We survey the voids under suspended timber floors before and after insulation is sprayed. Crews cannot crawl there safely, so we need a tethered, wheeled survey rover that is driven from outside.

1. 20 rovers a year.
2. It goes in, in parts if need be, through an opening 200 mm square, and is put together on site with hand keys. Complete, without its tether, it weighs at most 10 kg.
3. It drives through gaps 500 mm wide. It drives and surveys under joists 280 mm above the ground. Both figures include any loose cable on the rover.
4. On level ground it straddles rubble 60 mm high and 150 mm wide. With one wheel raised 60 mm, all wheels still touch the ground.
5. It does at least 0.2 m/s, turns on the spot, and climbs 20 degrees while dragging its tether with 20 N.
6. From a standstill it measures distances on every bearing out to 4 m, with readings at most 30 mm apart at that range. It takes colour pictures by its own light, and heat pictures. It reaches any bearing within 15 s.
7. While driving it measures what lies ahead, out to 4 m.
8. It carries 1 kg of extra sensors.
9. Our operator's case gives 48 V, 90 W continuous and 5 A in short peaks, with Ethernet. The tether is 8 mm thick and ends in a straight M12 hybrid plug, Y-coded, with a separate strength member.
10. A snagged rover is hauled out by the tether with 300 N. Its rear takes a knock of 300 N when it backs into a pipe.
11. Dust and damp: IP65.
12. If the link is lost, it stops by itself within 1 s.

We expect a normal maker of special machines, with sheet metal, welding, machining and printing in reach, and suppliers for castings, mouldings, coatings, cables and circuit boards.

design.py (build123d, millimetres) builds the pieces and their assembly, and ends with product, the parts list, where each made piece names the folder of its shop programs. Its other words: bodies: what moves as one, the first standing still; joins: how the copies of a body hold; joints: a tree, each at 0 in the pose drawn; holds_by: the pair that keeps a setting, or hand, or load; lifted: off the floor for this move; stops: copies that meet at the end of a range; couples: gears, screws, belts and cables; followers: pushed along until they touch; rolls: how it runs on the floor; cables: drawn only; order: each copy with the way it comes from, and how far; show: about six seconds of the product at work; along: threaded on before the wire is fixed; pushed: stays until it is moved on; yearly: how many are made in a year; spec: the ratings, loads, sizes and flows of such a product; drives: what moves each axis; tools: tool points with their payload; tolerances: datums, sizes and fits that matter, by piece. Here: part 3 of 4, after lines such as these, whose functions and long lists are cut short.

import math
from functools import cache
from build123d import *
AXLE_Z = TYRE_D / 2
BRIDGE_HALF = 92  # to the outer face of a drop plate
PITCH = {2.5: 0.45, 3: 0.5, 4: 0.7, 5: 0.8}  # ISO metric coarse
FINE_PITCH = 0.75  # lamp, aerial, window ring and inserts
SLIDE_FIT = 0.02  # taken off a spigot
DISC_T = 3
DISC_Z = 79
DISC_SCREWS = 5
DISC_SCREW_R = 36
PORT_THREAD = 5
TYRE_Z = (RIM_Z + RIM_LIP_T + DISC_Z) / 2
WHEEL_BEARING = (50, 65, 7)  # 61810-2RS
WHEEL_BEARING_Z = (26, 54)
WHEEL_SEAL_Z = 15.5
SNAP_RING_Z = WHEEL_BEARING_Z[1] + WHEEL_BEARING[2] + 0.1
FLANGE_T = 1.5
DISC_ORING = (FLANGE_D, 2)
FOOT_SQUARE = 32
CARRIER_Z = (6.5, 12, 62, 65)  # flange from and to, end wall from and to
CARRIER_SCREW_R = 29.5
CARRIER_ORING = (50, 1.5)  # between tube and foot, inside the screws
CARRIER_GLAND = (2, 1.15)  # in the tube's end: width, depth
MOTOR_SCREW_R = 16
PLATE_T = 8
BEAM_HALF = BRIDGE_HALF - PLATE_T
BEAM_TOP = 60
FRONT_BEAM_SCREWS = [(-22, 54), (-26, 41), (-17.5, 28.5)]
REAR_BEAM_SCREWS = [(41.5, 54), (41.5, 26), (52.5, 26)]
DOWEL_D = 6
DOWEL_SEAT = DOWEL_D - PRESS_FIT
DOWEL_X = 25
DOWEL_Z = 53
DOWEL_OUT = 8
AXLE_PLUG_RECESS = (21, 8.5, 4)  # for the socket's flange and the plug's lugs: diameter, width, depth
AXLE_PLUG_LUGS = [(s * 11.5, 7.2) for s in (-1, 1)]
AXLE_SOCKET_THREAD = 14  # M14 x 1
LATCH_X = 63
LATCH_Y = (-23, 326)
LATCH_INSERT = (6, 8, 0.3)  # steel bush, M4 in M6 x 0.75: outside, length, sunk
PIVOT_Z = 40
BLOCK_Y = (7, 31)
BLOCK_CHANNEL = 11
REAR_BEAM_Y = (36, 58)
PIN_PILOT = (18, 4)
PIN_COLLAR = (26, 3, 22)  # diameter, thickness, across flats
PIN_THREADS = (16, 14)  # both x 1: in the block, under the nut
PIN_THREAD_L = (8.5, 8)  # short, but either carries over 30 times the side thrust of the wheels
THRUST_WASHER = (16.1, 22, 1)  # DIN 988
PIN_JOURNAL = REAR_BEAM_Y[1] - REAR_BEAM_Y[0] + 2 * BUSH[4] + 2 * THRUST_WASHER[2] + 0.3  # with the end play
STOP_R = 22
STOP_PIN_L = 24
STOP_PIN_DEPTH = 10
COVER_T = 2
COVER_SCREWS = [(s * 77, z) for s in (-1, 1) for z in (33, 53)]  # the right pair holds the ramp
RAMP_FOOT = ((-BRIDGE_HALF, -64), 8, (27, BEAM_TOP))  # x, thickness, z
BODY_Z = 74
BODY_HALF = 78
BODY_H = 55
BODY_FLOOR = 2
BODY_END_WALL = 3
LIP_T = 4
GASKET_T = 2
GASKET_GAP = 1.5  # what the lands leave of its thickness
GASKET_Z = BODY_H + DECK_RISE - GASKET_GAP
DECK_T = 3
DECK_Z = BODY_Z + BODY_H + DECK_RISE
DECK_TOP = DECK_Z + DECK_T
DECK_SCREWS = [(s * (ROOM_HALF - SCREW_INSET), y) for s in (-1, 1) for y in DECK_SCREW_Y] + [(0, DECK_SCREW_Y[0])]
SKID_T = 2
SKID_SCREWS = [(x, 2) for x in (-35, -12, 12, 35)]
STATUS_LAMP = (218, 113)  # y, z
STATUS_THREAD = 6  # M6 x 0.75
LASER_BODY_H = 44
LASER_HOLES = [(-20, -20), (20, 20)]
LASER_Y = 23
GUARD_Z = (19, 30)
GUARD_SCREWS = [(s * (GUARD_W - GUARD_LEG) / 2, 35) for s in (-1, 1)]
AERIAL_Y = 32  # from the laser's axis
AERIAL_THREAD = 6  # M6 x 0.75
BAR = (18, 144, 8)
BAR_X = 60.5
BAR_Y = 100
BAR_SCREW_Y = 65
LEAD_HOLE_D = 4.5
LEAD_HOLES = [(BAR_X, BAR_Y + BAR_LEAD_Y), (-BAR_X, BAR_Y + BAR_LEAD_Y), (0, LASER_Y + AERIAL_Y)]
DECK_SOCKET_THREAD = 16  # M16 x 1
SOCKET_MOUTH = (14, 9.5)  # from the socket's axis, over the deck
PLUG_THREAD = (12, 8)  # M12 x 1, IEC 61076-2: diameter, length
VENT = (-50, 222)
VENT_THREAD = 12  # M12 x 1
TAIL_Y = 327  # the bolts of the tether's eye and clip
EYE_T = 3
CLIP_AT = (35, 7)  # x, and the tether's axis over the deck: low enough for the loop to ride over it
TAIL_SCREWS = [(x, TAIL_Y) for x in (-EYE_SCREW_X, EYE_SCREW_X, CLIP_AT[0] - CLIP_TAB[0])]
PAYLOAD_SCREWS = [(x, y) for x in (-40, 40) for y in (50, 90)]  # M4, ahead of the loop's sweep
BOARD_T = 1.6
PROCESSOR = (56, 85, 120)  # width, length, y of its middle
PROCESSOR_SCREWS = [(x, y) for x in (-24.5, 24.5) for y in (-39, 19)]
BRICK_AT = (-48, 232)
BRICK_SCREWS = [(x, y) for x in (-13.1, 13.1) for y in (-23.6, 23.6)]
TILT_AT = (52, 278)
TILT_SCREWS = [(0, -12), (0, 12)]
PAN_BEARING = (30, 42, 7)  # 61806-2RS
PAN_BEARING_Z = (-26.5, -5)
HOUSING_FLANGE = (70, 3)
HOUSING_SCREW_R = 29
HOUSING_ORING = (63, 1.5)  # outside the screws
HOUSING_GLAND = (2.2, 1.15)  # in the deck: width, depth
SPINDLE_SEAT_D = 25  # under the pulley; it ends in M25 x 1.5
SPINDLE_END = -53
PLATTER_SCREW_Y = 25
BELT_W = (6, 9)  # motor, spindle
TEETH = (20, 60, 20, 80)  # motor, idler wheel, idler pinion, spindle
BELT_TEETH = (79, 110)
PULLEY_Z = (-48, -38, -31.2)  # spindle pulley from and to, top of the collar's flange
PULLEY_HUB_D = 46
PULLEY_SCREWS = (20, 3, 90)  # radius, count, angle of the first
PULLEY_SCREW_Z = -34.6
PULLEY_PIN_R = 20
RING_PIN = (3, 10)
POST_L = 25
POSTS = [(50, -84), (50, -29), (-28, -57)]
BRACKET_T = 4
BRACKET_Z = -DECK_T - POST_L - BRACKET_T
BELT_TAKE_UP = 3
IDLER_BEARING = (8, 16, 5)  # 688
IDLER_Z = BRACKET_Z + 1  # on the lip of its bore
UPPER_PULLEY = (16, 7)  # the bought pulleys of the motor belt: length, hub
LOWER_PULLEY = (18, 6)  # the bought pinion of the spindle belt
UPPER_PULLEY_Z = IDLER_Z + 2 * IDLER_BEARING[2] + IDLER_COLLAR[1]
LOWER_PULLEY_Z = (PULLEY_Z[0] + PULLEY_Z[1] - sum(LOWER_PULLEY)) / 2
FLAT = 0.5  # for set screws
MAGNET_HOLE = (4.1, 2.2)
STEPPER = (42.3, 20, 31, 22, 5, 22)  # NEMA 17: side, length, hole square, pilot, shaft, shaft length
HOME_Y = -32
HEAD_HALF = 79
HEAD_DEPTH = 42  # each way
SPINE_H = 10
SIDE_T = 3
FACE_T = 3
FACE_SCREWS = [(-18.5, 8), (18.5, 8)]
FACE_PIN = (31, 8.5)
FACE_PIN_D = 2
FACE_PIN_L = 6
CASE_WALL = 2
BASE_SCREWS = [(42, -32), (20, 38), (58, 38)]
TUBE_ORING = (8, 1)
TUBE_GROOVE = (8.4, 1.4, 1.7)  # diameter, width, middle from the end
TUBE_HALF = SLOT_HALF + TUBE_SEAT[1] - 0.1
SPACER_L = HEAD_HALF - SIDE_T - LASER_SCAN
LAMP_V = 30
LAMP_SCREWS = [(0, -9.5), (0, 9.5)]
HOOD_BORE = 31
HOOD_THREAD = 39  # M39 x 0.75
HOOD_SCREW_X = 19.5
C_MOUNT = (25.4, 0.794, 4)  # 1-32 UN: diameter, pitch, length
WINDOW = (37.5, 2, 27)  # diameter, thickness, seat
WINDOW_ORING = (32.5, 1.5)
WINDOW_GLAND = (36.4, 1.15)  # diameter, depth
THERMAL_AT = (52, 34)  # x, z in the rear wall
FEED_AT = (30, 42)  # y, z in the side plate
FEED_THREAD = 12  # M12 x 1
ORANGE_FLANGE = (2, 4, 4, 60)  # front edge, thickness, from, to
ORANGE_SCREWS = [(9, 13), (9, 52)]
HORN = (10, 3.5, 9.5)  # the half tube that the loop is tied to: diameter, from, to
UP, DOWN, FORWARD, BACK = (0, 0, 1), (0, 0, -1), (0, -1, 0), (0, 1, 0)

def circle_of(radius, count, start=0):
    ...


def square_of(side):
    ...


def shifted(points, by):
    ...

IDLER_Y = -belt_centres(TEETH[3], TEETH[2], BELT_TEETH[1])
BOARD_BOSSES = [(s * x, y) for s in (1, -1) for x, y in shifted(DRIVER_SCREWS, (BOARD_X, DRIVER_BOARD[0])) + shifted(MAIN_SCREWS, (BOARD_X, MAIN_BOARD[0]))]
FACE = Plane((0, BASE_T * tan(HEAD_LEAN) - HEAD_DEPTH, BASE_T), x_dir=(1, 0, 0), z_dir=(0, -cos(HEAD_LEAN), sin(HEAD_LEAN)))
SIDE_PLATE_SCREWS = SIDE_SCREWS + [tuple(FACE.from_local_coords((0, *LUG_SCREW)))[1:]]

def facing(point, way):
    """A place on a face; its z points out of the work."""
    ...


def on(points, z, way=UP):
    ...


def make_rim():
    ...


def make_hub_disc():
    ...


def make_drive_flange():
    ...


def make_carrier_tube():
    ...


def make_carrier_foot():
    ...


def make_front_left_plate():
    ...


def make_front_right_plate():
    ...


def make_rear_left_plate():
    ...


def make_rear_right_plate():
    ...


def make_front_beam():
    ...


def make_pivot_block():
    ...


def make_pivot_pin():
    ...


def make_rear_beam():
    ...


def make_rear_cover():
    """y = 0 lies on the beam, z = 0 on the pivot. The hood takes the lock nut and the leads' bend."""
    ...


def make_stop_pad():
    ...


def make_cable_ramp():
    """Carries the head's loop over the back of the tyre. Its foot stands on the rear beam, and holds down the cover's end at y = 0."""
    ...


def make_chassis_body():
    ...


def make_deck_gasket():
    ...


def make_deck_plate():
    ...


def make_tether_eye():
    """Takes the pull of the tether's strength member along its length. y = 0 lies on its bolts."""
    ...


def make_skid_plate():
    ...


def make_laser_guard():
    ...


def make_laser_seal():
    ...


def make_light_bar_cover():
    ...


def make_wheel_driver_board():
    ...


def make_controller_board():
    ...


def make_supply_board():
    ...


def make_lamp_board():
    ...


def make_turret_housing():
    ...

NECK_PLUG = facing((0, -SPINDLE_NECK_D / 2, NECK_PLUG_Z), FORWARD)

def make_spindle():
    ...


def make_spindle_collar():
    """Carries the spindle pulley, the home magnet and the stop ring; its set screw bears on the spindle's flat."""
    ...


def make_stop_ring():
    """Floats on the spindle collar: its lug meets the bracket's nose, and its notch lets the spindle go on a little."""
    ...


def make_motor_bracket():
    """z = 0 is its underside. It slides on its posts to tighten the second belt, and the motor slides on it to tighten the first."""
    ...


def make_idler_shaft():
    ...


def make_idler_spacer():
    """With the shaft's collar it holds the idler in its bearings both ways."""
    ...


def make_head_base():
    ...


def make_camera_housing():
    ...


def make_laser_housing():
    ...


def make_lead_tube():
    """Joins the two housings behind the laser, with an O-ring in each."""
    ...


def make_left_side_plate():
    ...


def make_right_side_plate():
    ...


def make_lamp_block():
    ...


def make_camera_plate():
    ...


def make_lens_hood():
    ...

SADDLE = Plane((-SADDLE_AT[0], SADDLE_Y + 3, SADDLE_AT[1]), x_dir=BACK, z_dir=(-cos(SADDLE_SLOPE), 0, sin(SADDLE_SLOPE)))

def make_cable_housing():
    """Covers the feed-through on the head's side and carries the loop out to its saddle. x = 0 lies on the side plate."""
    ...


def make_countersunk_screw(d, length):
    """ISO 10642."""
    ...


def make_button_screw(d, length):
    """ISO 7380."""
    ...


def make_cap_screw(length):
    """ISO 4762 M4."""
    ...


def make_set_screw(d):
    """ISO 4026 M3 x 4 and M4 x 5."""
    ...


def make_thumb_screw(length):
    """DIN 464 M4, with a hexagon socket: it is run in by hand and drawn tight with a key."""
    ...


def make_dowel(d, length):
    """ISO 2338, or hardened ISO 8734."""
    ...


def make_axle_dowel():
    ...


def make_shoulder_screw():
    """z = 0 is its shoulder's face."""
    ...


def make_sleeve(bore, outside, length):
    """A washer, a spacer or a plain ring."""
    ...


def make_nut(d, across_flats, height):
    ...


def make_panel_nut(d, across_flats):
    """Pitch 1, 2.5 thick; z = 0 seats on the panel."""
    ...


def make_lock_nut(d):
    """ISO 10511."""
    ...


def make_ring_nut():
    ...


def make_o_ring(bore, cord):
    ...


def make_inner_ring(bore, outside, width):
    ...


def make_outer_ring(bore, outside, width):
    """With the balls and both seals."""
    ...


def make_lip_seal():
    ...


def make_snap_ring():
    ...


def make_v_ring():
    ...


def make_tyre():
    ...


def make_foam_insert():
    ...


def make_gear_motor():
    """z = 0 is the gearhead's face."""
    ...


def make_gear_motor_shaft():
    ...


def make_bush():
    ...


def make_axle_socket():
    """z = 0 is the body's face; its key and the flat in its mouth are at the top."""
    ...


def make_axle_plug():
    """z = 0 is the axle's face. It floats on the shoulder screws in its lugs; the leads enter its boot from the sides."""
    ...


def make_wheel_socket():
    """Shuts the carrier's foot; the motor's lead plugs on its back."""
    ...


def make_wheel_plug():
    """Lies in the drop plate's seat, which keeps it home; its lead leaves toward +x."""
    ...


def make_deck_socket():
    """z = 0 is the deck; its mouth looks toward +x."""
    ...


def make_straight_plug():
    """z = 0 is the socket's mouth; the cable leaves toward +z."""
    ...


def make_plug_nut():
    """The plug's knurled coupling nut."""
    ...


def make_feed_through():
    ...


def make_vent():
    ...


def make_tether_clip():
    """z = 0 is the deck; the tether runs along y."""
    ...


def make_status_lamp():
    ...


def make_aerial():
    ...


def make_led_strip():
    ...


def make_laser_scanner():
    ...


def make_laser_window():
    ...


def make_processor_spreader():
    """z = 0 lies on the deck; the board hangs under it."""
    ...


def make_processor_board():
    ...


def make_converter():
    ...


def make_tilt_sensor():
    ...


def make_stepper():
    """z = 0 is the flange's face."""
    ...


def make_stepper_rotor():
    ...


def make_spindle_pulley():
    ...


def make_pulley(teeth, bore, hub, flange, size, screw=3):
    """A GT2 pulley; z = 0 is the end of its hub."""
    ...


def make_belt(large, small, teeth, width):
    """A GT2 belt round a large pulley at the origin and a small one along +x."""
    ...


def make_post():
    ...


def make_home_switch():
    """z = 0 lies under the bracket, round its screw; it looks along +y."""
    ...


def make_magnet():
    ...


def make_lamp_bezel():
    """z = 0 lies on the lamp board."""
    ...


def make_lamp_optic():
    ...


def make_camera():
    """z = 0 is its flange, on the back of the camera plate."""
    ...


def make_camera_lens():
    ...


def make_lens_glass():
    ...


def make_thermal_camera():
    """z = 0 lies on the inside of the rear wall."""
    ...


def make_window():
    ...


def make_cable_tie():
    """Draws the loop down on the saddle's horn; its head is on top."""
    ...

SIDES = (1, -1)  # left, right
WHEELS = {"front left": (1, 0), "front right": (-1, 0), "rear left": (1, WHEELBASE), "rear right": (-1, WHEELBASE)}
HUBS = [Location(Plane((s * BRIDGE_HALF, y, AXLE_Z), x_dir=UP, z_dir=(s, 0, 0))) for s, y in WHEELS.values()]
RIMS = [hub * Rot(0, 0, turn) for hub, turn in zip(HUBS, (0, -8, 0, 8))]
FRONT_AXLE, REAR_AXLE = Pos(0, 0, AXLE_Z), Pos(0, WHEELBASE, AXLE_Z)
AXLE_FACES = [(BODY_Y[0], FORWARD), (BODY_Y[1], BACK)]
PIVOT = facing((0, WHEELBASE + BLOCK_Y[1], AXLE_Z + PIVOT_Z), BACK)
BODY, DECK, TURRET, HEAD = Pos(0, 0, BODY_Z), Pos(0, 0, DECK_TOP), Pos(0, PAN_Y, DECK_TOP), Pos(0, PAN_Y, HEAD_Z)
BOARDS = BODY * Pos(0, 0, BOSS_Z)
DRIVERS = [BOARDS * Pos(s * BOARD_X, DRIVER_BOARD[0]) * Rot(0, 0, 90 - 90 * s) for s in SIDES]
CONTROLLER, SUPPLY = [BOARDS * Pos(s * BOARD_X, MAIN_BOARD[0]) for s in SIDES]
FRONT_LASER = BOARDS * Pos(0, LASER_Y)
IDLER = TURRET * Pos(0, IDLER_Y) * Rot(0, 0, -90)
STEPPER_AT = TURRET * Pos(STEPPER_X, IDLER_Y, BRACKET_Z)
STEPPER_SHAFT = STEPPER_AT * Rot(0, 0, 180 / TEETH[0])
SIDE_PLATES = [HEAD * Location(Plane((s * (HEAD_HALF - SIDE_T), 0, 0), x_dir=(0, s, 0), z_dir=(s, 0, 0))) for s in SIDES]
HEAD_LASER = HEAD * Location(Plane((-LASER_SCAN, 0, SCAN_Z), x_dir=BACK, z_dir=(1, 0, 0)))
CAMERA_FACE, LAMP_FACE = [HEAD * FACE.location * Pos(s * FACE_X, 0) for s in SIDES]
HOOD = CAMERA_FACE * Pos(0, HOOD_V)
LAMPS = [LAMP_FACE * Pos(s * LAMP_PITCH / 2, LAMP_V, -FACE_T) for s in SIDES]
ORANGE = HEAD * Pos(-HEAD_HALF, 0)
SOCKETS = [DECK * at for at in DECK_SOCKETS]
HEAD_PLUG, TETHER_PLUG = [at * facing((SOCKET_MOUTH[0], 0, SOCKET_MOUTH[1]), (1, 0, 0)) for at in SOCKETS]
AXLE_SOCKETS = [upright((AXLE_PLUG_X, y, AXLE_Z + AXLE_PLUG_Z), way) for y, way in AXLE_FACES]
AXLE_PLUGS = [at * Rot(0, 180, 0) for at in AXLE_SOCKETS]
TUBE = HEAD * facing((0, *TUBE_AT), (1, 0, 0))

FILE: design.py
def set_screws(pulley, bore, size, d):
    """The two screws of a bought pulley: the first on the shaft's flat, the second a quarter turn on."""
    return [pulley * Rot(0, 0, turn) * facing((bore / 2 - flat + d + 1, 0, size[1] / 2), (1, 0, 0)) * make_set_screw(d) for turn, flat in ((0, FLAT), (90, 0))]


if __name__ == "__main__":
    sunk = {n: make_countersunk_screw(3, n) for n in (6, 8, 10, 12, 16, 25)}
    button = {n: make_button_screw(3, n) for n in (6, 8, 12, 16)}
    tyre, foam, rim, disc, flange = make_tyre(), make_foam_insert(), make_rim(), make_hub_disc(), make_drive_flange()
    carrier, foot, motor, shaft = make_carrier_tube(), make_carrier_foot(), make_gear_motor(), make_gear_motor_shaft()
    wheel_rings, pan_rings, idler_rings = [(make_inner_ring(*size), make_outer_ring(*size)) for size in (WHEEL_BEARING, PAN_BEARING, IDLER_BEARING)]
    lip_seal, snap_ring, disc_o_ring, carrier_o_ring = make_lip_seal(), make_snap_ring(), make_o_ring(*DISC_ORING), make_o_ring(*CARRIER_ORING)
    dowel, stop_pin, face_pin = make_axle_dowel(), make_dowel(DOWEL_D, STOP_PIN_L), make_dowel(FACE_PIN_D, FACE_PIN_L)
    axle_plug, axle_socket, deck_socket, straight_plug, plug_nut = make_axle_plug(), make_axle_socket(), make_deck_socket(), make_straight_plug(), make_plug_nut()
    bush, thrust_washer, stop_pad = make_bush(), make_sleeve(*THRUST_WASHER), make_stop_pad()
    wheel_socket, wheel_plug, shoulder_screw, tube_o_ring = make_wheel_socket(), make_wheel_plug(), make_shoulder_screw(), make_o_ring(*TUBE_ORING)
    axle_nut, deck_nut, latch_insert = make_panel_nut(AXLE_SOCKET_THREAD, 17), make_panel_nut(DECK_SOCKET_THREAD, 19), make_sleeve(4, *LATCH_INSERT[:2])
    short_thumb, long_thumb, deck_potting = make_thumb_screw(12), make_thumb_screw(16), make_sleeve(1.6, LEAD_HOLE_D - 2 * SLIDE_FIT, DECK_T)
    driver, post, bar, strip, spacer = make_wheel_driver_board(), make_post(), make_light_bar_cover(), make_led_strip(), make_sleeve(3.2, 6, SPACER_L)
    scanner, scanner_window, laser_seal, bezel, optic = make_laser_scanner(), make_laser_window(), make_laser_seal(), make_lamp_bezel(), make_lamp_optic()

    assembly = Compound(children=[
        *[at * Pos(0, 0, TYRE_Z) * tyre for at in RIMS],  # Tyre
        *[at * Pos(0, 0, TYRE_Z) * foam for at in RIMS],  # Foam insert
        *[at * rim for at in RIMS],  # Rim
        *[at * Pos(0, 0, DISC_Z) * disc for at in RIMS],  # Hub disc
        *[at * p * sunk[10] for at in RIMS for p in on(circle_of(DISC_SCREW_R, DISC_SCREWS), DISC_Z + DISC_T)],  # Disc screw
        *[at * Pos(0, 0, DISC_Z + DISC_T) * make_button_screw(PORT_THREAD, 6) for at in RIMS],  # Port screw
        *[at * Pos(0, 0, DISC_Z - FLANGE_T) * flange for at in RIMS],  # Drive flange

        *[at * Pos(0, 0, DISC_Z - FLANGE_T / 2) * disc_o_ring for at in RIMS],  # Disc O-ring
        *[at * Pos(0, 0, WHEEL_SEAL_Z) * lip_seal for at in RIMS],  # Lip seal
        *[at * Pos(0, 0, z) * wheel_rings[1] for at in RIMS for z in WHEEL_BEARING_Z],  # Wheel bearing outer ring
        *[at * Pos(0, 0, z) * wheel_rings[0] for at in HUBS for z in WHEEL_BEARING_Z],  # Wheel bearing inner ring
        *[at * Pos(0, 0, SNAP_RING_Z + 0.05) * snap_ring for at in HUBS],  # Retaining ring
        *[at * carrier for at in HUBS],  # Carrier tube
        *[at * Pos(0, 0, CARRIER_Z[0] + CARRIER_GLAND[1] / 2) * carrier_o_ring for at in HUBS],  # Carrier O-ring
        *[at * foot for at in HUBS],  # Carrier foot
        *[at * wheel_socket for at in HUBS],  # Wheel socket
        *[at * wheel_plug for at in HUBS],  # Wheel plug
        *[at * Pos(0, 0, CARRIER_Z[2]) * motor for at in HUBS],  # Wheel gear motor
        *[at * Pos(0, 0, CARRIER_Z[2]) * shaft for at in RIMS],  # Wheel gear motor shaft
        *[at * p * sunk[8] for at in HUBS for p in on(circle_of(MOTOR_SCREW_R, 4, 45), CARRIER_Z[3])],  # Gearhead screw
        *[at * p * sunk[12] for at in HUBS for p in on(circle_of(CARRIER_SCREW_R, 4), 0, DOWN)],  # Carrier screw
        *[at * p * make_cap_screw(10) for at in HUBS for p in on(square_of(FOOT_SQUARE), 4 - PLATE_T, DOWN)],  # Hub screw
        FRONT_AXLE * make_front_beam(),  # Front beam-1
        FRONT_AXLE * Pos(BEAM_HALF, 0) * make_front_left_plate(),  # Front left drop plate-1
        FRONT_AXLE * Pos(-BEAM_HALF, 0) * make_front_right_plate(),  # Front right drop plate-1
        REAR_AXLE * make_rear_beam(),  # Rear beam-1
        REAR_AXLE * Pos(BEAM_HALF, 0) * make_rear_left_plate(),  # Rear left drop plate-1
        REAR_AXLE * Pos(-BEAM_HALF, 0) * make_rear_right_plate(),  # Rear right drop plate-1
        *[axle * facing((s * (BRIDGE_HALF - 4), y, z), (s, 0, 0)) * make_cap_screw(12) for axle, points in ((FRONT_AXLE, FRONT_BEAM_SCREWS), (REAR_AXLE, REAR_BEAM_SCREWS)) for s in SIDES for y, z in points],  # Beam screw
        *[facing((s * DOWEL_X, y, AXLE_Z + DOWEL_Z), way) * Pos(0, 0, -DOWEL_OUT) * dowel for y, way in AXLE_FACES for s in SIDES],  # Axle dowel
        *[at * axle_plug for at in AXLE_PLUGS],  # Axle plug
        *[at * Pos(*lug, -AXLE_PLUG_RECESS[2]) * shoulder_screw for at in AXLE_PLUGS for lug in AXLE_PLUG_LUGS],  # Axle plug screw
        *[at * axle_socket for at in AXLE_SOCKETS],  # Axle socket
        *[at * Pos(0, 0, -BODY_END_WALL) * Rot(0, 180, 30) * axle_nut for at in AXLE_SOCKETS],  # Axle socket nut
        *[facing((s * LATCH_X, y, AXLE_Z + BEAM_TOP - LATCH_INSERT[2]), DOWN) * latch_insert for y in LATCH_Y for s in SIDES],  # Thread insert
        *[Pos(s * LATCH_X, LATCH_Y[0], BODY_Z + BODY_H) * short_thumb for s in SIDES],  # Front thumb screw
        *[Pos(s * LATCH_X, LATCH_Y[1], DECK_TOP) * long_thumb for s in SIDES],  # Rear thumb screw
        REAR_AXLE * make_pivot_block(),  # Pivot block-1
        PIVOT * make_pivot_pin(),  # Pivot pin-1
        *[PIVOT * Pos(0, 0, z) * thrust_washer for z in (PIN_COLLAR[1], PIN_COLLAR[1] + PIN_JOURNAL - THRUST_WASHER[2] - 0.15)],  # Thrust washer
        *[REAR_AXLE * facing((0, y, PIVOT_Z), way) * bush for y, way in zip(REAR_BEAM_Y, (FORWARD, BACK))],  # Pivot bush
        PIVOT * Pos(0, 0, PIN_COLLAR[1] + PIN_JOURNAL) * make_nut(PIN_THREADS[1], 21, 7),  # Pivot lock nut-1
        *[Pos(s * STOP_R, 0) * PIVOT * Pos(0, 0, -STOP_PIN_DEPTH) * stop_pin for s in SIDES],  # Stop pin
        *[Pos(s * STOP_R, 0) * PIVOT * Pos(0, 0, REAR_BEAM_Y[0] - BLOCK_Y[1] + 0.5) * stop_pad for s in SIDES],  # Stop pad
        REAR_AXLE * Pos(0, REAR_BEAM_Y[1], PIVOT_Z) * make_rear_cover(),  # Rear cover-1
        *[REAR_AXLE * facing((x, REAR_BEAM_Y[1] + COVER_T, z), BACK) * button[8] for x, z in COVER_SCREWS[2:]],  # Cover screw
        REAR_AXLE * Pos(0, REAR_BEAM_Y[1] + COVER_T) * make_cable_ramp(),  # Cable ramp-1
        *[REAR_AXLE * facing((x, REAR_BEAM_Y[1] + COVER_T + RAMP_FOOT[1], z), BACK) * button[16] for x, z in COVER_SCREWS[:2]],  # Ramp screw
        BODY * make_chassis_body(),  # Chassis body-1
        BODY * Pos(0, 0, -SKID_T) * make_skid_plate(),  # Skid plate-1
        *[BODY * p * button[6] for p in on(SKID_SCREWS, -SKID_T, DOWN)],  # Skid screw
        facing((-BODY_HALF, *STATUS_LAMP), (-1, 0, 0)) * make_status_lamp(),  # Status lamp-1
        FRONT_LASER * scanner,  # Laser scanner-1
        HEAD_LASER * scanner,  # Laser scanner-2
        *[at * scanner_window for at in (FRONT_LASER, HEAD_LASER)],  # Laser scanner window
        *[at * Pos(0, 0, LASER_BODY_H - 0.8) * laser_seal for at in (FRONT_LASER, HEAD_LASER)],  # Laser seal
        *[BODY * p * sunk[12] for p in on(shifted(LASER_HOLES, (0, LASER_Y)), 0, DOWN)],  # Front laser screw
        *[at * driver for at in DRIVERS],  # Wheel driver board
        CONTROLLER * make_controller_board(),  # Controller board-1
        SUPPLY * make_supply_board(),  # Supply board-1
        BOARDS * Pos(*TILT_AT) * make_tilt_sensor(),  # Tilt sensor-1
        *[BOARDS * p * button[6] for p in on(BOARD_BOSSES + shifted(TILT_SCREWS, TILT_AT), BOARD_T)],  # Board screw
        BODY * Pos(*BRICK_AT, BODY_FLOOR) * make_converter(),  # Wheel supply converter-1
        *[BODY * p * sunk[6] for p in on(shifted(BRICK_SCREWS, BRICK_AT), 0, DOWN)],  # Converter screw
        BODY * Pos(0, 0, GASKET_Z - (GASKET_T - GASKET_GAP) / 2) * make_deck_gasket(),  # Deck gasket-1
        Pos(0, 0, DECK_Z) * make_deck_plate(),  # Deck plate-1
        *[DECK * p * sunk[10] for p in on(DECK_SCREWS, 0)],  # Deck screw
        Pos(0, PROCESSOR[2], DECK_Z) * make_processor_spreader(),  # Processor heat spreader-1
        Pos(0, PROCESSOR[2], DECK_Z) * make_processor_board(),  # Processor-1
        *[DECK * p * make_countersunk_screw(2.5, 16) for p in on(shifted(PROCESSOR_SCREWS, (0, PROCESSOR[2])), 0)],  # Processor screw
        *[DECK * p * make_lock_nut(2.5) for p in on(shifted(PROCESSOR_SCREWS, (0, PROCESSOR[2])), -DECK_T - 6 - BOARD_T, DOWN)],  # Processor nut
        DECK * Pos(0, LASER_Y) * make_laser_guard(),  # Laser guard-1
        *[DECK * p * button[8] for p in on(shifted(GUARD_SCREWS, (0, LASER_Y)), -DECK_T, DOWN)],  # Guard screw
        DECK * Pos(0, LASER_Y + AERIAL_Y, GUARD_Z[1]) * make_aerial(),  # Stub aerial-1
        *[DECK * Pos(s * BAR_X, BAR_Y) * bar for s in SIDES],  # Light bar cover
        *[DECK * Pos(s * BAR_X, BAR_Y - 6) * strip for s in SIDES],  # LED strip
        *[DECK * Pos(s * BAR_X, BAR_Y + end * BAR_SCREW_Y, BAR[2]) * sunk[12] for s in SIDES for end in SIDES],  # Light bar screw
        *[p * deck_potting for p in on(LEAD_HOLES, DECK_Z)],  # Deck lead potting
        SOCKETS[0] * deck_socket,  # Head socket-1
        SOCKETS[1] * deck_socket,  # Tether socket-1
        *[at * facing((0, 0, -DECK_T), DOWN) * deck_nut for at in SOCKETS],  # Deck socket nut
        HEAD_PLUG * straight_plug,  # Head plug-1
        HEAD_PLUG * plug_nut,  # Head plug nut-1
        TETHER_PLUG * straight_plug,  # Tether plug-1
        TETHER_PLUG * plug_nut,  # Tether plug nut-1
        DECK * Pos(*VENT) * make_vent(),  # Vent-1
        DECK * Pos(0, TAIL_Y) * make_tether_eye(),  # Tether eye-1
        DECK * Pos(CLIP_AT[0], TAIL_Y) * make_tether_clip(),  # Tether clip-1
        *[BODY * p * make_countersunk_screw(4, 20) for p in on(TAIL_SCREWS, BODY_H - LIP_T, DOWN)],  # Tail screw
        *[DECK * p * make_lock_nut(4) for p in on(TAIL_SCREWS, EYE_T)],  # Tail nut
        *[DECK * p * make_button_screw(4, 6) for p in on(PAYLOAD_SCREWS, 0)],  # Payload screw
        TURRET * make_turret_housing(),  # Turret housing-1
        TURRET * Pos(0, 0, -HOUSING_GLAND[1] / 2) * make_o_ring(*HOUSING_ORING),  # Turret O-ring-1
        *[TURRET * p * sunk[6] for p in on(circle_of(HOUSING_SCREW_R, 4, 45), HOUSING_FLANGE[1])],  # Turret screw
        *[TURRET * Pos(0, 0, z) * pan_rings[1] for z in PAN_BEARING_Z],  # Turret bearing outer ring
        *[TURRET * Pos(0, 0, z) * pan_rings[0] for z in PAN_BEARING_Z],  # Turret bearing inner ring
        TURRET * make_spindle(),  # Spindle-1
        TURRET * NECK_PLUG * make_set_screw(4),  # Neck plug-1
        TURRET * Pos(0, 0, HOUSING_FLANGE[1]) * make_v_ring(),  # V-ring-1
        TURRET * make_spindle_collar(),  # Spindle collar-1
        TURRET * make_spindle_pulley(),  # Spindle pulley-1
        *[TURRET * p * sunk[16] for p in on(circle_of(*PULLEY_SCREWS), PULLEY_Z[0], DOWN)],  # Spindle pulley screw
        TURRET * facing((0, 0, PULLEY_Z[0]), DOWN) * make_ring_nut(),  # Preload nut-1
        TURRET * Pos(-PULLEY_PIN_R, 0, PULLEY_Z[1]) * make_dowel(*RING_PIN),  # Stop ring pin-1
        TURRET * facing((0, MAGNET_HOLE[1] - PULLEY_HUB_D / 2, PULLEY_SCREW_Z), FORWARD) * make_magnet(),  # Home magnet-1
        TURRET * Pos(0, 0, PULLEY_Z[2] + 0.1) * make_stop_ring(),  # Stop ring-1
        TURRET * Pos(0, 0, BRACKET_Z) * make_motor_bracket(),  # Motor bracket-1
        *[TURRET * p * post for p in on(POSTS, BRACKET_Z + BRACKET_T)],  # Bracket post
        *[TURRET * p * sunk[8] for p in on(POSTS, 0)],  # Post screw
        *[TURRET * p * button[8] for p in on(POSTS, BRACKET_Z, DOWN)],  # Bracket screw
        TURRET * Pos(0, HOME_Y, BRACKET_Z) * make_home_switch(),  # Home switch-1
        TURRET * Pos(0, HOME_Y, BRACKET_Z + BRACKET_T) * button[8],  # Home switch screw-1
        STEPPER_AT * make_stepper(),  # Pan stepper-1
        STEPPER_SHAFT * make_stepper_rotor(),  # Pan stepper rotor-1
        *[STEPPER_AT * p * button[8] for p in on(square_of(STEPPER[2]), BRACKET_T)],  # Stepper screw
        STEPPER_SHAFT * Pos(0, 0, UPPER_PULLEY_Z - BRACKET_Z) * make_pulley(TEETH[0], STEPPER[4], 16, 16, UPPER_PULLEY),  # Motor pulley-1
        *[IDLER * Pos(0, 0, IDLER_Z + k * IDLER_BEARING[2]) * idler_rings[1] for k in (0, 1)],  # Idler bearing outer ring
        *[IDLER * Pos(0, 0, IDLER_Z + k * IDLER_BEARING[2]) * idler_rings[0] for k in (0, 1)],  # Idler bearing inner ring
        IDLER * make_idler_shaft(),  # Idler shaft-1
        IDLER * Pos(0, 0, LOWER_PULLEY_Z + LOWER_PULLEY[0]) * make_idler_spacer(),  # Idler spacer-1
        IDLER * Pos(0, 0, UPPER_PULLEY_Z) * make_pulley(TEETH[1], IDLER_BEARING[0], 20, 42, UPPER_PULLEY, 4),  # Idler wheel-1
        IDLER * Pos(0, 0, LOWER_PULLEY_Z) * make_pulley(TEETH[2], IDLER_BEARING[0], 16, 16, LOWER_PULLEY),  # Idler pinion-1
        *set_screws(STEPPER_SHAFT * Pos(0, 0, UPPER_PULLEY_Z - BRACKET_Z), STEPPER[4], UPPER_PULLEY, 3),  # Motor pulley screw
        *set_screws(IDLER * Pos(0, 0, UPPER_PULLEY_Z), IDLER_BEARING[0], UPPER_PULLEY, 4),  # Idler wheel screw
        *set_screws(IDLER * Pos(0, 0, LOWER_PULLEY_Z), IDLER_BEARING[0], LOWER_PULLEY, 3),  # Idler pinion screw
        TURRET * facing((SPINDLE_SEAT_D / 2 - FLAT + 4, 0, PULLEY_SCREW_Z), (1, 0, 0)) * make_set_screw(3),  # Spindle collar screw-1
        TURRET * Pos(0, IDLER_Y, UPPER_PULLEY_Z + sum(UPPER_PULLEY) / 2) * make_belt(TEETH[1], TEETH[0], BELT_TEETH[0], BELT_W[0]),  # Motor belt-1
        TURRET * Pos(0, 0, LOWER_PULLEY_Z + sum(LOWER_PULLEY) / 2) * Rot(0, 0, -90) * make_belt(TEETH[3], TEETH[2], BELT_TEETH[1], BELT_W[1]),  # Spindle belt-1
        HEAD * make_head_base(),  # Head base-1
        *[HEAD * p * make_countersunk_screw(4, 12) for p in on([(0, -PLATTER_SCREW_Y), (0, PLATTER_SCREW_Y)], SPINE_H)],  # Platter screw
        HEAD * make_camera_housing(),  # Camera housing-1
        HEAD * make_laser_housing(),  # Laser housing-1
        TUBE * make_lead_tube(),  # Lead tube-1
        *[TUBE * Pos(0, 0, s * (TUBE_HALF - TUBE_GROOVE[2])) * tube_o_ring for s in SIDES],  # Lead tube O-ring
        *[HEAD * p * sunk[10] for p in on([(s * x, y) for s in SIDES for x, y in BASE_SCREWS], 0, DOWN)],  # Head base screw
        SIDE_PLATES[0] * make_left_side_plate(),  # Left side plate-1
        SIDE_PLATES[1] * make_right_side_plate(),  # Right side plate-1
        *[HEAD * facing((s * HEAD_HALF, y, z), (s, 0, 0)) * sunk[8] for s in SIDES for y, z in SIDE_PLATE_SCREWS],  # Side screw
        *[HEAD_LASER * p * spacer for p in on(LASER_HOLES, 0, DOWN)],  # Laser spacer
        *[HEAD_LASER * p * sunk[25] for p in on(LASER_HOLES, -SPACER_L - SIDE_T, DOWN)],  # Head laser screw
        HEAD * facing((-HEAD_HALF, *FEED_AT), (-1, 0, 0)) * make_feed_through(),  # Feed-through-1
        ORANGE * make_cable_housing(),  # Cable housing-1
        *[ORANGE * facing((-ORANGE_FLANGE[1], y, z), (-1, 0, 0)) * button[8] for y, z in ORANGE_SCREWS],  # Cable housing screw
        ORANGE * SADDLE.location * Pos(0, 0, HORN[1] + 0.5) * make_cable_tie(),  # Cable tie-1
        LAMP_FACE * make_lamp_block(),  # Lamp block-1
        *[at * bezel for at in LAMPS],  # Lamp bezel
        *[at * optic for at in LAMPS],  # Lamp optic
        LAMP_FACE * Pos(0, LAMP_V, -FACE_T - BOARD_T) * make_lamp_board(),  # Lamp board-1
        *[LAMP_FACE * p * button[6] for p in on(shifted(LAMP_SCREWS, (0, LAMP_V)), -FACE_T - BOARD_T, DOWN)],  # Lamp board screw
        CAMERA_FACE * make_camera_plate(),  # Camera plate-1
        *[at * p * button[8] for at in (CAMERA_FACE, LAMP_FACE) for p in on(FACE_SCREWS, 0)],  # Face screw
        *[at * Pos(s * FACE_PIN[0], FACE_PIN[1], -FACE_T - FACE_PIN_L / 2) * face_pin for at, s in zip((CAMERA_FACE, LAMP_FACE), SIDES)],  # Face pin
        HOOD * make_lens_hood(),  # Lens hood-1
        HOOD * Pos(0, 0, WINDOW[2] - WINDOW_GLAND[1] / 2) * make_o_ring(*WINDOW_ORING),  # Window O-ring-1
        HOOD * Pos(0, 0, WINDOW[2]) * make_window(),  # Camera window-1
        HOOD * Pos(0, 0, WINDOW[2] + WINDOW[1]) * make_sleeve(HOOD_BORE + 2, HOOD_THREAD, 4),  # Window ring-1
        HOOD * Pos(0, 0, -FACE_T) * make_camera(),  # Camera-1
        HOOD * Pos(0, 0, -FACE_T) * make_camera_lens(),  # Camera lens-1
        HOOD * Pos(0, 0, -FACE_T) * make_lens_glass(),  # Lens glass-1
        *[HOOD * p * button[12] for p in on([(s * HOOD_SCREW_X, 0) for s in SIDES], -FACE_T - 4, DOWN)],  # Camera screw
        HEAD * Location(Plane((THERMAL_AT[0], HEAD_DEPTH - CASE_WALL, THERMAL_AT[1]), x_dir=(1, 0, 0), z_dir=BACK)) * make_thermal_camera(),  # Thermal camera-1
    ])


# ---------------------------------------------------------------- product


def copies(name, first, last=None):
    return [f"{name}-{k}" for k in range(first, (last or first) + 1)]


def share(name, k, count):
    """The k-th set (from 1) of so many copies."""
    return copies(name, (k - 1) * count + 1, k * count)


def ones(*names):
    return [f"{name}-1" for name in names]


def made(name, material, finish, **more):
    return {name: {"folder": name.lower().replace(" ", "_"), "material": material, "finish": finish, **more}}


def bought(what, material, finish, grams, *threads, **more):
    return {"bought": what, "material": material, "finish": finish, "grams": grams, **({"threads": list(threads)} if threads else {}), **more}


def standard(what, *names, finish="stainless steel"):
    return {name: {"bought": what, "finish": finish} for name in names}


def thread(male, d, pitch, z0, z1, at=(0, 0)):
    return {"male": male, "d": d, "pitch": pitch, "from": [*at, z0], "to": [*at, z1]}


def m3_holes(points, z0, z1):
    return [thread(False, 3, PITCH[3], z0, z1, at) for at in points]


def set_screw_holes(bore, hub, size, d=3):
    return [{"male": False, "d": d, "pitch": PITCH[d], "from": [x * bore / 2, y * bore / 2, size[1] / 2], "to": [x * hub / 2, y * hub / 2, size[1] / 2]} for x, y in ((1, 0), (0, 1))]


def put(names, way=None, travel=30, **more):
    return {"put": [names] if isinstance(names, str) else names, **({"from": list(way), "travel": travel} if way else {}), **more}


def group(name, *steps):
    return {"group": name, "steps": list(steps)}


def bearing(name, k):
    return [f"{name} bearing outer ring-{k}", f"{name} bearing inner ring-{k}"]


def fit(size, d, z, at=(0, 0), **more):
    """A toleranced shaft or bore, by a point on its axis."""
    return {"at": [*at, z], "d": d, "size": size, **more}


def drawing(*features, **more):
    return {"general": "ISO 2768-mK", **more, "features": list(features)}


def dowel_fits(y):
    """Their height under an axle's top is held, as it is under the body's lip, so that the dowels' play takes up both."""
    return [fit("H7", DOWEL_SEAT, DOWEL_Z, (s * DOWEL_X, y), position=0.1) for s in SIDES]


def spot(place):
    return [round(v, 3) for v in place.position]


BILLET, SHEET, STAINLESS = "aluminium 6061-T6", "aluminium 5052-H32", "stainless steel 303"
BRIGHT, BLACK, HARD_COAT = "aluminium", "#222226 anodised aluminium", "#55565a anodised aluminium"
RED, ORANGE_NYLON = "#e8202a paint", "#f4551c plastic"
LOCKED, SEALING = " with thread lock", " self-sealing with O-ring under the head"
POTTING = "neutral-cure silicone potting compound"
TYRE_SET = "model-truck tyre 130 x 78 with closed-cell foam insert"
GEAR_MOTOR = "flat DC gear motor 42 mm, 24 V, 65 W peak, planetary gearbox 100:1, 37 rpm, 2.5 N m, with Hall encoder and suppression capacitors"
PAN_MOTOR = "pancake stepper motor NEMA 17, 42 x 20, 200 steps, 1 A, 0.14 N m"
SCANNER = "2D laser scanner 50 x 50 x 70, 4 m, 12 V 2.5 W"
LENS = "wide-angle lens 4 mm, C mount"
COMPUTER = "single-board computer 85 x 56, 5 V 6 W, with heat spreader"
OPTIC = "LED optic 18 mm in black holder 22 mm"
DECK_PLUGS = {"Head": "sealed straight M12 plug with coupling nut, 15 x 46, 17 contacts, 30 V, 1.5 A, A-coded",
              "Tether": "sealed straight hybrid M12 plug with coupling nut, 15 x 46, power and Ethernet, 60 V, 8 A, Y-coded"}
SOCKET_THREADS = [thread(True, DECK_SOCKET_THREAD, 1, 0, -7),
                  {"male": False, "d": PLUG_THREAD[0], "pitch": 1, "from": [SOCKET_MOUTH[0], 0, SOCKET_MOUTH[1]], "to": [SOCKET_MOUTH[0] - PLUG_THREAD[1] - 1, 0, SOCKET_MOUTH[1]]}]
BEARINGS = {"Wheel": ("sealed thin section bearing 61810-2RS, 50 x 65 x 7, 6.1 kN", 30, 21), "Turret": ("sealed thin section bearing 61806-2RS, 30 x 42 x 7, 2.9 kN", 15, 10),
            "Idler": ("ball bearing 688, 8 x 16 x 5", 2.4, 1.2)}

pieces = {
    **made("Rim", BILLET, BLACK),
    **made("Hub disc", BILLET, BRIGHT),
    **made("Drive flange", "aluminium 7075-T6", HARD_COAT),
    **made("Carrier tube", BILLET, HARD_COAT),
    **made("Carrier foot", BILLET, BLACK),
    **{k: v for name in ("Front beam", "Rear beam", "Front left drop plate", "Front right drop plate", "Rear left drop plate", "Rear right drop plate") for k, v in made(name, BILLET, RED).items()},
    **made("Pivot block", BILLET, BRIGHT, threads=[{"male": False, "d": PIN_THREADS[0], "pitch": 1, "from": [0, BLOCK_Y[0] + BLOCK_CHANNEL, PIVOT_Z], "to": [0, BLOCK_Y[1] - PIN_PILOT[1], PIVOT_Z]}]),
    **made("Pivot pin", STAINLESS, "stainless steel", threads=[thread(True, PIN_THREADS[0], 1, -PIN_PILOT[1] - 2, -PIN_PILOT[1] - PIN_THREAD_L[0])]),
    **made("Stop pad", "rubber NBR", "black rubber"),
    **made("Rear cover", "PA12", "black plastic"),
    **made("Cable ramp", "PA12", ORANGE_NYLON),
    **made("Chassis body", BILLET, BRIGHT),
    **made("Skid plate", SHEET, "#a9adb8 anodised aluminium"),
    **made("Deck gasket", "silicone", "grey rubber"),
    **made("Deck plate", SHEET, BRIGHT),
    **made("Laser guard", BILLET, BRIGHT),
    **made("Laser seal", "foam", "black rubber"),
    **made("Light bar cover", "PA12", "#d9d2bd plastic"),
    **{k: v for name in ("Wheel driver board", "Controller board", "Supply board", "Lamp board") for k, v in made(name, "FR4", "green plastic").items()},
    **made("Turret housing", BILLET, BRIGHT),
    **made("Spindle", BILLET, BRIGHT, threads=[thread(True, SPINDLE_SEAT_D, 1.5, PULLEY_Z[0] + 0.5, SPINDLE_END)]),
    **made("Spindle collar", BILLET, BRIGHT),
    **made("Stop ring", "stainless steel 304", "stainless steel"),
    **made("Motor bracket", BILLET, BRIGHT),
    **made("Idler shaft", STAINLESS, "stainless steel"),
    **made("Idler spacer", STAINLESS, "stainless steel"),
    **made("Head base", BILLET, BRIGHT),
    **made("Camera housing", BILLET, BRIGHT),
    **made("Laser housing", BILLET, BRIGHT),
    **made("Left side plate", SHEET, BRIGHT),
    **made("Right side plate", SHEET, BRIGHT),
    **made("Lamp block", BILLET, BRIGHT),
    **made("Camera plate", BILLET, BRIGHT),
    **made("Lens hood", BILLET, BRIGHT, inside="black paint"),
    **made("Cable housing", "PA12", ORANGE_NYLON),
    **made("Lead tube", BILLET, BRIGHT),
    **made("Tether eye", "stainless steel 304", "stainless steel"),
    "Tyre": bought(TYRE_SET, "rubber", "#3a3a3c rubber", 130),
    "Foam insert": bought(TYRE_SET, "foam", "dark grey foam", 14),
    "Wheel gear motor": bought(GEAR_MOTOR, "steel", "zinc steel", 230, *m3_holes(circle_of(MOTOR_SCREW_R, 4, 45), 0, -6.5)),
    "Wheel gear motor shaft": bought(GEAR_MOTOR, "steel", "ground steel", 40),
    **{f"{name} bearing {ring} ring": bought(what, "bearing steel", "ground steel", grams) for name, (what, *both) in BEARINGS.items() for ring, grams in zip(("outer", "inner"), both)},
    "Lip seal": bought("rotary shaft seal 55 x 65 x 7, type AS, nbr", "rubber NBR", "black rubber", 13),
    "Retaining ring": bought("low-profile external retaining ring 50 x 1.2", "stainless spring steel 301", "stainless steel", 4, flexible=True),
    **standard(f"ORING {DISC_ORING[0]}x{DISC_ORING[1]}", "Disc O-ring", finish="black rubber"),
    **standard(f"ORING {CARRIER_ORING[0]}x{CARRIER_ORING[1]}", "Carrier O-ring", finish="black rubber"),
    **standard(f"ORING {HOUSING_ORING[0]}x{HOUSING_ORING[1]}", "Turret O-ring", finish="black rubber"),
    **standard(f"ORING {WINDOW_ORING[0]}x{WINDOW_ORING[1]}", "Window O-ring", finish="black rubber"),
    **standard(f"ORING {TUBE_ORING[0]}x{TUBE_ORING[1]}", "Lead tube O-ring", finish="black rubber"),
    **standard("ISO10642 M3x8" + LOCKED, "Gearhead screw", "Side screw"),
    **standard("ISO10642 M3x10" + LOCKED, "Head base screw"),
    **standard("ISO10642 M3x12" + LOCKED, "Carrier screw", "Light bar screw"),
    **standard("ISO10642 M3x16" + LOCKED, "Spindle pulley screw"),
    **standard("ISO7380 M3x6" + LOCKED, "Skid screw", "Board screw", "Lamp board screw"),
    **standard("ISO7380 M3x8" + LOCKED, "Cover screw", "Bracket screw", "Home switch screw", "Stepper screw", "Cable housing screw", "Face screw"),
    **standard("ISO7380 M3x12" + LOCKED, "Camera screw"),
    **standard("ISO7380 M3x16" + LOCKED, "Ramp screw"),
    **standard("ISO4762 M4x10" + LOCKED, "Hub screw"),  # the thread lock also seals their threads in the foot
    **standard("ISO4762 M4x12" + LOCKED, "Beam screw"),
    **standard("ISO4026 M3x4" + LOCKED, "Motor pulley screw", "Idler pinion screw", "Spindle collar screw"),
    **standard("ISO4026 M4x5" + LOCKED, "Idler wheel screw", "Neck plug"),
    **standard("ISO4035 M14x1" + LOCKED, "Pivot lock nut"),  # a fine-pitch thin nut to DIN 439

    **standard("ISO10642 M3x6" + SEALING + LOCKED, "Converter screw", "Turret screw"),
    **standard("ISO10642 M3x8" + SEALING + LOCKED, "Post screw"),
    **standard("ISO10642 M3x10" + SEALING + LOCKED, "Disc screw", "Deck screw"),
    **standard("ISO10642 M3x12" + SEALING + LOCKED, "Front laser screw"),
    **standard("ISO10642 M3x25" + SEALING + LOCKED, "Head laser screw"),
    **standard("ISO10642 M4x12" + SEALING + LOCKED, "Platter screw"),
    **standard("ISO7380 M3x8" + SEALING + LOCKED, "Guard screw"),
    **standard("ISO7380 M5x6" + SEALING + LOCKED, "Port screw"),  # plugs the wheel's leak-test port
    **standard("ISO10642 M2.5x16" + SEALING, "Processor screw"),
    **standard("ISO10511 M2.5", "Processor nut"),
    **standard("ISO7380 M4x6" + SEALING + LOCKED, "Payload screw"),  # plugs a thread for extra sensors
    **standard("ISO10642 M4x20", "Tail screw"),
    **standard("ISO10511 M4", "Tail nut"),
    "Axle dowel": bought("locating pin 6 m6 x 18 with tapered nose, stainless", STAINLESS, "stainless steel", 3.7),
    "Axle plug screw": bought("low-head shoulder screw M3, shoulder 4 x 2, head 7 x 1.3" + LOCKED, STAINLESS, "stainless steel", 0.8, thread(True, 3, PITCH[3], 0, -4)),
    "Axle socket nut": bought("thin panel nut M14x1, hexagon 17, 2.5 thick, brass", "brass", "nickel", 2.26, thread(False, AXLE_SOCKET_THREAD, 1, 0, 2.5)),
    "Deck socket nut": bought("thin panel nut M16x1, hexagon 19, 2.5 thick, brass", "brass", "nickel", 2.62, thread(False, DECK_SOCKET_THREAD, 1, 0, 2.5)),
    "Stop pin": bought("hardened dowel pin 6 m6 x 24, stainless steel C1, ISO 8734", "hardened stainless steel 420", "stainless steel", 5.3),
    "Stop ring pin": bought("hardened dowel pin 3 m6 x 10, steel, ISO 8734", "hardened steel, 60 HRC", "ground steel", 0.55),
    "Face pin": {"bought": "ISO2338 2x6", "material": STAINLESS, "finish": "dark grey stainless steel"},
    **standard("MAGNET 4x2", "Home magnet", finish="nickel"),
    # At 2 N m each thumb screw pulls 2.5 kN, 9 from the edge that the axle pries about: the joint stays shut to 45 N m, and the haul on snagged wheels gives 18
    "Thread insert": bought("solid thread insert, M4 inside, M6x0.75 outside, 8 long, stainless" + LOCKED, STAINLESS, "stainless steel", 1, thread(True, LATCH_INSERT[0], FINE_PITCH, 0, LATCH_INSERT[1]), thread(False, 4, PITCH[4], 0, LATCH_INSERT[1])),
    "Front thumb screw": bought("knurled thumb screw M4 x 12, with collar, head 16 x 9.5, hexagon socket 3, locking patch, tightened by key to 2 N m", STAINLESS, "blackened steel", 8.7, thread(True, 4, PITCH[4], 0, -12)),
    "Rear thumb screw": bought("knurled thumb screw M4 x 16, with collar, head 16 x 9.5, hexagon socket 3, locking patch, tightened by key to 2 N m", STAINLESS, "blackened steel", 9, thread(True, 4, PITCH[4], 0, -16)),
    "Axle plug": bought("sealed floating blind-mate plug, 12 crimp contacts, 60 V, 4 A, keyed, side entry", "PBT-GF30", "black plastic", 6),
    "Axle socket": bought("sealed blind-mate panel socket M14x1, 12 contacts, 60 V, 4 A, keyed", "PBT-GF30", "black plastic", 5, thread(True, AXLE_SOCKET_THREAD, 1, -2.5, -7)),
    "Wheel socket": bought("sealed flat bulkhead socket, 6 contacts, 30 V, 3 A, keyed", "PBT-GF30", "black plastic", 1.5),
    "Wheel plug": bought("sealed flat plug, 6 contacts, 30 V, 3 A, keyed, side entry", "PBT-GF30", "black plastic", 1.5),
    "Thrust washer": bought("stainless shim ring DIN 988 16 x 22 x 1", "stainless steel 304", "stainless steel", 1.4),
    "Pivot bush": bought("flanged plain bush 16 x 18 x 12, flange 24, plastic", "filled pa6 with solid lubricant", "dark grey plastic", 1.2),
    "Status lamp": bought("sealed panel LED M6x0.75, green, 5 V 10 mA", "PC", "#8fe040 plastic", 1, thread(True, STATUS_THREAD, 0.75, 0, -8)),
    "Laser scanner": bought(SCANNER, "aluminium", "black plastic", 110, *m3_holes(LASER_HOLES, 0, 8)),
    "Laser scanner window": bought(SCANNER, "PC", "black plastic", 25),
    "Tilt sensor": bought("nine-axis motion and tilt sensor module, 5 V 0.1 W", "FR4", "blue plastic", 6),
    "Wheel supply converter": bought("quarter-brick DC converter 48 V to 24 V, 11 A, on its base plate", "aluminium", "black plastic", 70, *m3_holes(BRICK_SCREWS, 0, 6)),
    "Processor heat spreader": bought(COMPUTER, "aluminium", BLACK, 29),
    "Processor": bought(COMPUTER, "FR4", "green plastic", 45),
    "Stub aerial": bought("stub aerial 2.4 GHz, 14 x 17, stud M6x0.75", "TPU", "black plastic", 6, thread(True, AERIAL_THREAD, 0.75, 0, -6)),
    "LED strip": bought("self-adhesive LED strip 8 x 100, white, 12 V 1 W", "FR4", "white plastic", 1.5),
    "Head socket": bought("sealed angled M12 panel socket, stud M16x1 with flat, 17 contacts, 30 V, 1.5 A, A-coded", "zinc", "#8d9088 paint", 20, *SOCKET_THREADS),
    "Tether socket": bought("sealed angled hybrid M12 panel socket, stud M16x1 with flat, power and Ethernet, 60 V, 8 A, Y-coded", "zinc", "#8d9088 paint", 20, *SOCKET_THREADS),
    **{f"{name} plug": bought(what, "TPU", "black plastic", 8) for name, what in DECK_PLUGS.items()},
    **{f"{name} plug nut": bought(what, "brass", "nickel", 9, thread(True, PLUG_THREAD[0], 1, 0, -PLUG_THREAD[1])) for name, what in DECK_PLUGS.items()},
    "Feed-through": bought("moulded cable feed-through M12x1 with strain relief and plug, 17 contacts, 30 V, 1.5 A", "PA6", "black plastic", 4, thread(True, FEED_THREAD, 1, 0, -6)),
    "Vent": bought("membrane vent M12x1, IP67", "PA6", "#8d9088 plastic", 2, thread(True, VENT_THREAD, 1, 0, -6)),
    "Deck lead potting": bought(POTTING, "silicone", "black rubber", 0.1),
    "Tether clip": bought("snap-in cable clip for 8 mm, screw mount M4", "PA6", "black plastic", 1.4),
    "V-ring": bought("V-ring seal VA-38, nbr", "rubber NBR", "black rubber", 3),
    "Preload nut": bought("slotted ring or lock nut M25x1.5, 6 slots, 33 x 4" + LOCKED, "brass", "nickel", 12, thread(False, SPINDLE_SEAT_D, 1.5, 0, 4)),
    "Bracket post": bought("hexagon standoff M3 x 25, female-female, 5.5 across flats, brass", "brass", "brass", 4.8, *m3_holes([(0, 0)], 0, 8), *m3_holes([(0, 0)], POST_L, POST_L - 8)),
    "Home switch": bought("Hall home switch, 5 V, with lead", "PBT-GF30", "black plastic", 1.5, *m3_holes([(0, 0)], 0, -5)),
    "Pan stepper": bought(PAN_MOTOR, "steel", "black paint", 100, *m3_holes(square_of(STEPPER[2]), 0, -4.5)),
    "Pan stepper rotor": bought(PAN_MOTOR, "steel", "ground steel", 30),
    "Motor pulley": bought("timing pulley GT2, 20 teeth, 6 mm belt, bore 5", "aluminium 6061", BRIGHT, 6, *set_screw_holes(STEPPER[4], 16, UPPER_PULLEY)),
    "Idler wheel": bought("timing pulley GT2, 60 teeth, 6 mm belt, bore 8", "aluminium 6061", BRIGHT, 31, *set_screw_holes(IDLER_BEARING[0], 20, UPPER_PULLEY, 4)),
    "Idler pinion": bought("timing pulley GT2, 20 teeth, 9 mm belt, bore 8", "aluminium 6061", BRIGHT, 5, *set_screw_holes(IDLER_BEARING[0], 16, LOWER_PULLEY)),
    "Spindle pulley": bought("timing pulley GT2, 80 teeth, hobbed, 9 mm belt, hubless, bore 25 H7, three countersunk holes on 40", "aluminium 6061", BRIGHT, 38),
    "Motor belt": bought("timing belt GT2, 6 wide, endless, 158 long, 79 teeth", "rubber", "black rubber", 1.2, flexible=True),
    "Spindle belt": bought("timing belt GT2, 9 wide, endless, 220 long, 110 teeth", "rubber", "black rubber", 2.6, flexible=True),
    "Laser spacer": bought("aluminium round spacer M3 x 16, plain, outside 6", "aluminium", BRIGHT, 0.9),
    "Cable tie": bought("cable tie 4.8 mm, black", "PA6", "black plastic", 0.5),
    "Lamp bezel": bought(OPTIC, "PC", "black plastic", 1.4),
    "Lamp optic": bought(OPTIC, "acrylic", "#eeeedd plastic", 1.4),
    "Camera window": bought("coated glass window 37.5 x 2", "glass", "clear", 5.5),
    "Window ring": bought("threaded retaining ring M39x0.75 x 4", "aluminium", BLACK, 3.6, thread(True, HOOD_THREAD, 0.75, 0, 4)),
    "Camera": bought("USB colour camera 1928 x 1448, C mount, 5 V 2.5 W", "aluminium", "black paint", 45, thread(False, *C_MOUNT[:2], 0, -C_MOUNT[2] - 1)),
    "Camera lens": bought(LENS, "aluminium", BLACK, 27, thread(True, *C_MOUNT[:2], 0, -C_MOUNT[2])),
    "Lens glass": bought(LENS, "glass", "clear", 13),
    "Thermal camera": bought("USB thermal camera module 160 x 120, 5 V 0.7 W", "aluminium", "black paint", 10),
}


def turning_with_wheel(k):
    return [f"{name}-{k}" for name in ("Rim", "Tyre", "Foam insert", "Hub disc", "Port screw", "Drive flange", "Disc O-ring", "Lip seal", "Wheel gear motor shaft")] + share("Disc screw", k, DISC_SCREWS) + share("Wheel bearing outer ring", k, 2)


def standing_in_wheel(k):
    return ([f"{name}-{k}" for name in ("Carrier tube", "Carrier O-ring", "Carrier foot", "Wheel socket", "Wheel plug", "Wheel gear motor", "Retaining ring")] + share("Wheel bearing inner ring", k, 2)
            + share("Gearhead screw", k, 4) + share("Carrier screw", k, 4) + share("Hub screw", k, 4))


def wheel_steps(k, side):
    out, back = (side, 0, 0), (-side, 0, 0)
    return [
        group(f"rim {k}", put(f"Rim-{k}"), put(bearing("Wheel", 2 * k - 1), back, 40), put(f"Lip seal-{k}", back), put(bearing("Wheel", 2 * k), out, 40), put([f"Tyre-{k}", f"Foam insert-{k}"], out, 90)),
        group(f"foot {k}", put(f"Carrier foot-{k}"), put(f"Wheel socket-{k}", out, 15)),
        group(f"wheel {k}", put(f"Carrier tube-{k}"), put([f"Wheel gear motor-{k}", f"Wheel gear motor shaft-{k}"], back, 80), put(share("Gearhead screw", k, 4), out, 20),
              put(f"Carrier O-ring-{k}", back, 15), put(f"@foot {k}", back, 20), put(share("Carrier screw", k, 4), back, 20), put(f"Wheel plug-{k}", back, 15),
              put(f"@rim {k}", out, 90), put(f"Retaining ring-{k}", out), put(f"Drive flange-{k}", out),
              put(f"Disc O-ring-{k}", out, 15), put(f"Hub disc-{k}", out, 20), put(share("Disc screw", k, DISC_SCREWS), out, 20), put(f"Port screw-{k}", out, 15)),
    ]


def wheel_mounting(k, side, plate):
    out = (side, 0, 0)
    return [put(f"{plate} drop plate-1", out, 20), put(share("Beam screw", k, 3), out, 20), put(f"@wheel {k}", out), put(share("Hub screw", k, 4), (-side, 0, 0), 20)]


LEFT, RIGHT, OUT_OF_FACE, INTO_FACE = (1, 0, 0), (-1, 0, 0), tuple(FACE.z_dir), tuple(-FACE.z_dir)
order = [
    *[step for k, (side, _) in enumerate(WHEELS.values(), 1) for step in wheel_steps(k, side)],
    # The wheel leads are threaded with their crimp contacts bare, and these are clicked into the axle plug before it goes into its pocket
    group("front axle", put("Front beam-1"), put(copies("Thread insert", 1, 2), UP, 15), put(copies("Axle dowel", 1, 2), BACK, 20), *wheel_mounting(1, 1, "Front left"), *wheel_mounting(2, -1, "Front right"),
          put("Axle plug-1", BACK), put(copies("Axle plug screw", 1, 2), BACK, 15)),
    group("rear bridge", put("Rear beam-1"), put("Pivot bush-1", FORWARD, 20), put("Pivot bush-2", BACK, 20), *wheel_mounting(3, 1, "Rear left"), *wheel_mounting(4, -1, "Rear right")),
    group("rear axle", put("Pivot block-1"), put(copies("Thread insert", 3, 4), UP, 15), put(copies("Axle dowel", 3, 4), FORWARD, 20), put("Pivot pin-1", BACK, 20), put(copies("Stop pin", 1, 2), BACK, 20),
          put(copies("Stop pad", 1, 2), BACK, 20), put("Thrust washer-1", BACK, 40), put("@rear bridge", BACK, 130), put("Thrust washer-2", BACK, 20), put("Pivot lock nut-1", BACK, 20),
          put("Axle plug-2", FORWARD), put(copies("Axle plug screw", 3, 4), FORWARD, 15), put("Rear cover-1", BACK), put(copies("Cover screw", 1, 2), BACK, 20), put("Cable ramp-1", BACK), put(copies("Ramp screw", 1, 2), BACK, 25)),
    group("turret drive", put("Motor bracket-1"), put(bearing("Idler", 1), UP, 20), put(bearing("Idler", 2), UP, 20), put("Idler shaft-1", UP, 40), put("Idler spacer-1", DOWN), put("Idler pinion-1", DOWN),
          put("Idler pinion screw-1", FORWARD, 15), put("Idler pinion screw-2", LEFT, 15),
          put(ones("Pan stepper", "Pan stepper rotor"), DOWN), put(copies("Stepper screw", 1, 4), UP, 20), put("Home switch-1", DOWN, 20), put("Home switch screw-1", UP, 20),
          put("Idler wheel-1", UP), put("Idler wheel screw-1", FORWARD, 15), put("Idler wheel screw-2", LEFT, 15), put("Motor pulley-1", UP),
          *[put(f"Motor pulley screw-{k}", (*way, 0), 15) for k, way in enumerate(circle_of(1, 4, 180 / TEETH[0])[:2], 1)],
          put("Motor belt-1", in_place="wound")),  # both belts are endless, and are laid on while they are slack
    group("spindle", put("Spindle-1"), put("Neck plug-1", FORWARD, 15), put("V-ring-1", DOWN, 70)),
    group("spindle pulley", put("Spindle collar-1"), put("Spindle pulley-1", DOWN, 15), put(copies("Spindle pulley screw", 1, 3), DOWN, 20), put("Stop ring pin-1", UP, 15), put("Home magnet-1", FORWARD, 10), put("Stop ring-1", UP, 15)),
    group("turret housing", put("Turret housing-1"), put(bearing("Turret", 2), UP, 20)),
    # The spindle is pressed into the upper bearing while the lower seat is empty: a sleeve comes up through the housing and backs the inner ring.
    # The lower bearing then slides over the spindle and is pressed in by its outer ring, with a ring anvil on the housing's flange, round the platter
    group("deck", put("Deck plate-1"), put("Turret O-ring-1", UP, 10), put("@turret housing", UP, 40), put(copies("Turret screw", 1, 4), UP, 15), put("@spindle", UP, 65),
          put(bearing("Turret", 1), DOWN, 40), put("@spindle pulley", DOWN), put("Preload nut-1", DOWN, 15),
          put("Spindle collar screw-1", LEFT, 20), put(copies("Bracket post", 1, 3), DOWN), put(copies("Post screw", 1, 3), UP, 15), put("@turret drive", path=[[0, -BELT_TAKE_UP, 0], [0, 0, -60]]), put(copies("Bracket screw", 1, 3), DOWN, 20),
          put("Spindle belt-1", in_place="wound"), put("Laser guard-1", UP), put(copies("Guard screw", 1, 2), DOWN, 15), put("Stub aerial-1", UP, 15),
          put(ones("Processor heat spreader", "Processor"), DOWN), put(copies("Processor screw", 1, 4), UP, 20), put(copies("Processor nut", 1, 4), DOWN, 20), put(copies("LED strip", 1, 2), UP, 15),
          put(copies("Deck lead potting", 1, 3), in_place="poured"), put(copies("Light bar cover", 1, 2), UP, 15),
          put(copies("Light bar screw", 1, 4), UP, 20), put(ones("Head socket", "Tether socket", "Vent"), UP, 20), put(copies("Deck socket nut", 1, 2), DOWN, 15), put(copies("Payload screw", 1, 4), UP, 15)),
    group("lamp", put("Lamp block-1"), put(copies("Lamp bezel", 1, 2) + copies("Lamp optic", 1, 2), INTO_FACE, 15), put("Lamp board-1", INTO_FACE, 15), put(copies("Lamp board screw", 1, 2), INTO_FACE, 15)),
    group("camera with lens", put("Camera-1"), put(ones("Camera lens", "Lens glass"), OUT_OF_FACE, 10)),
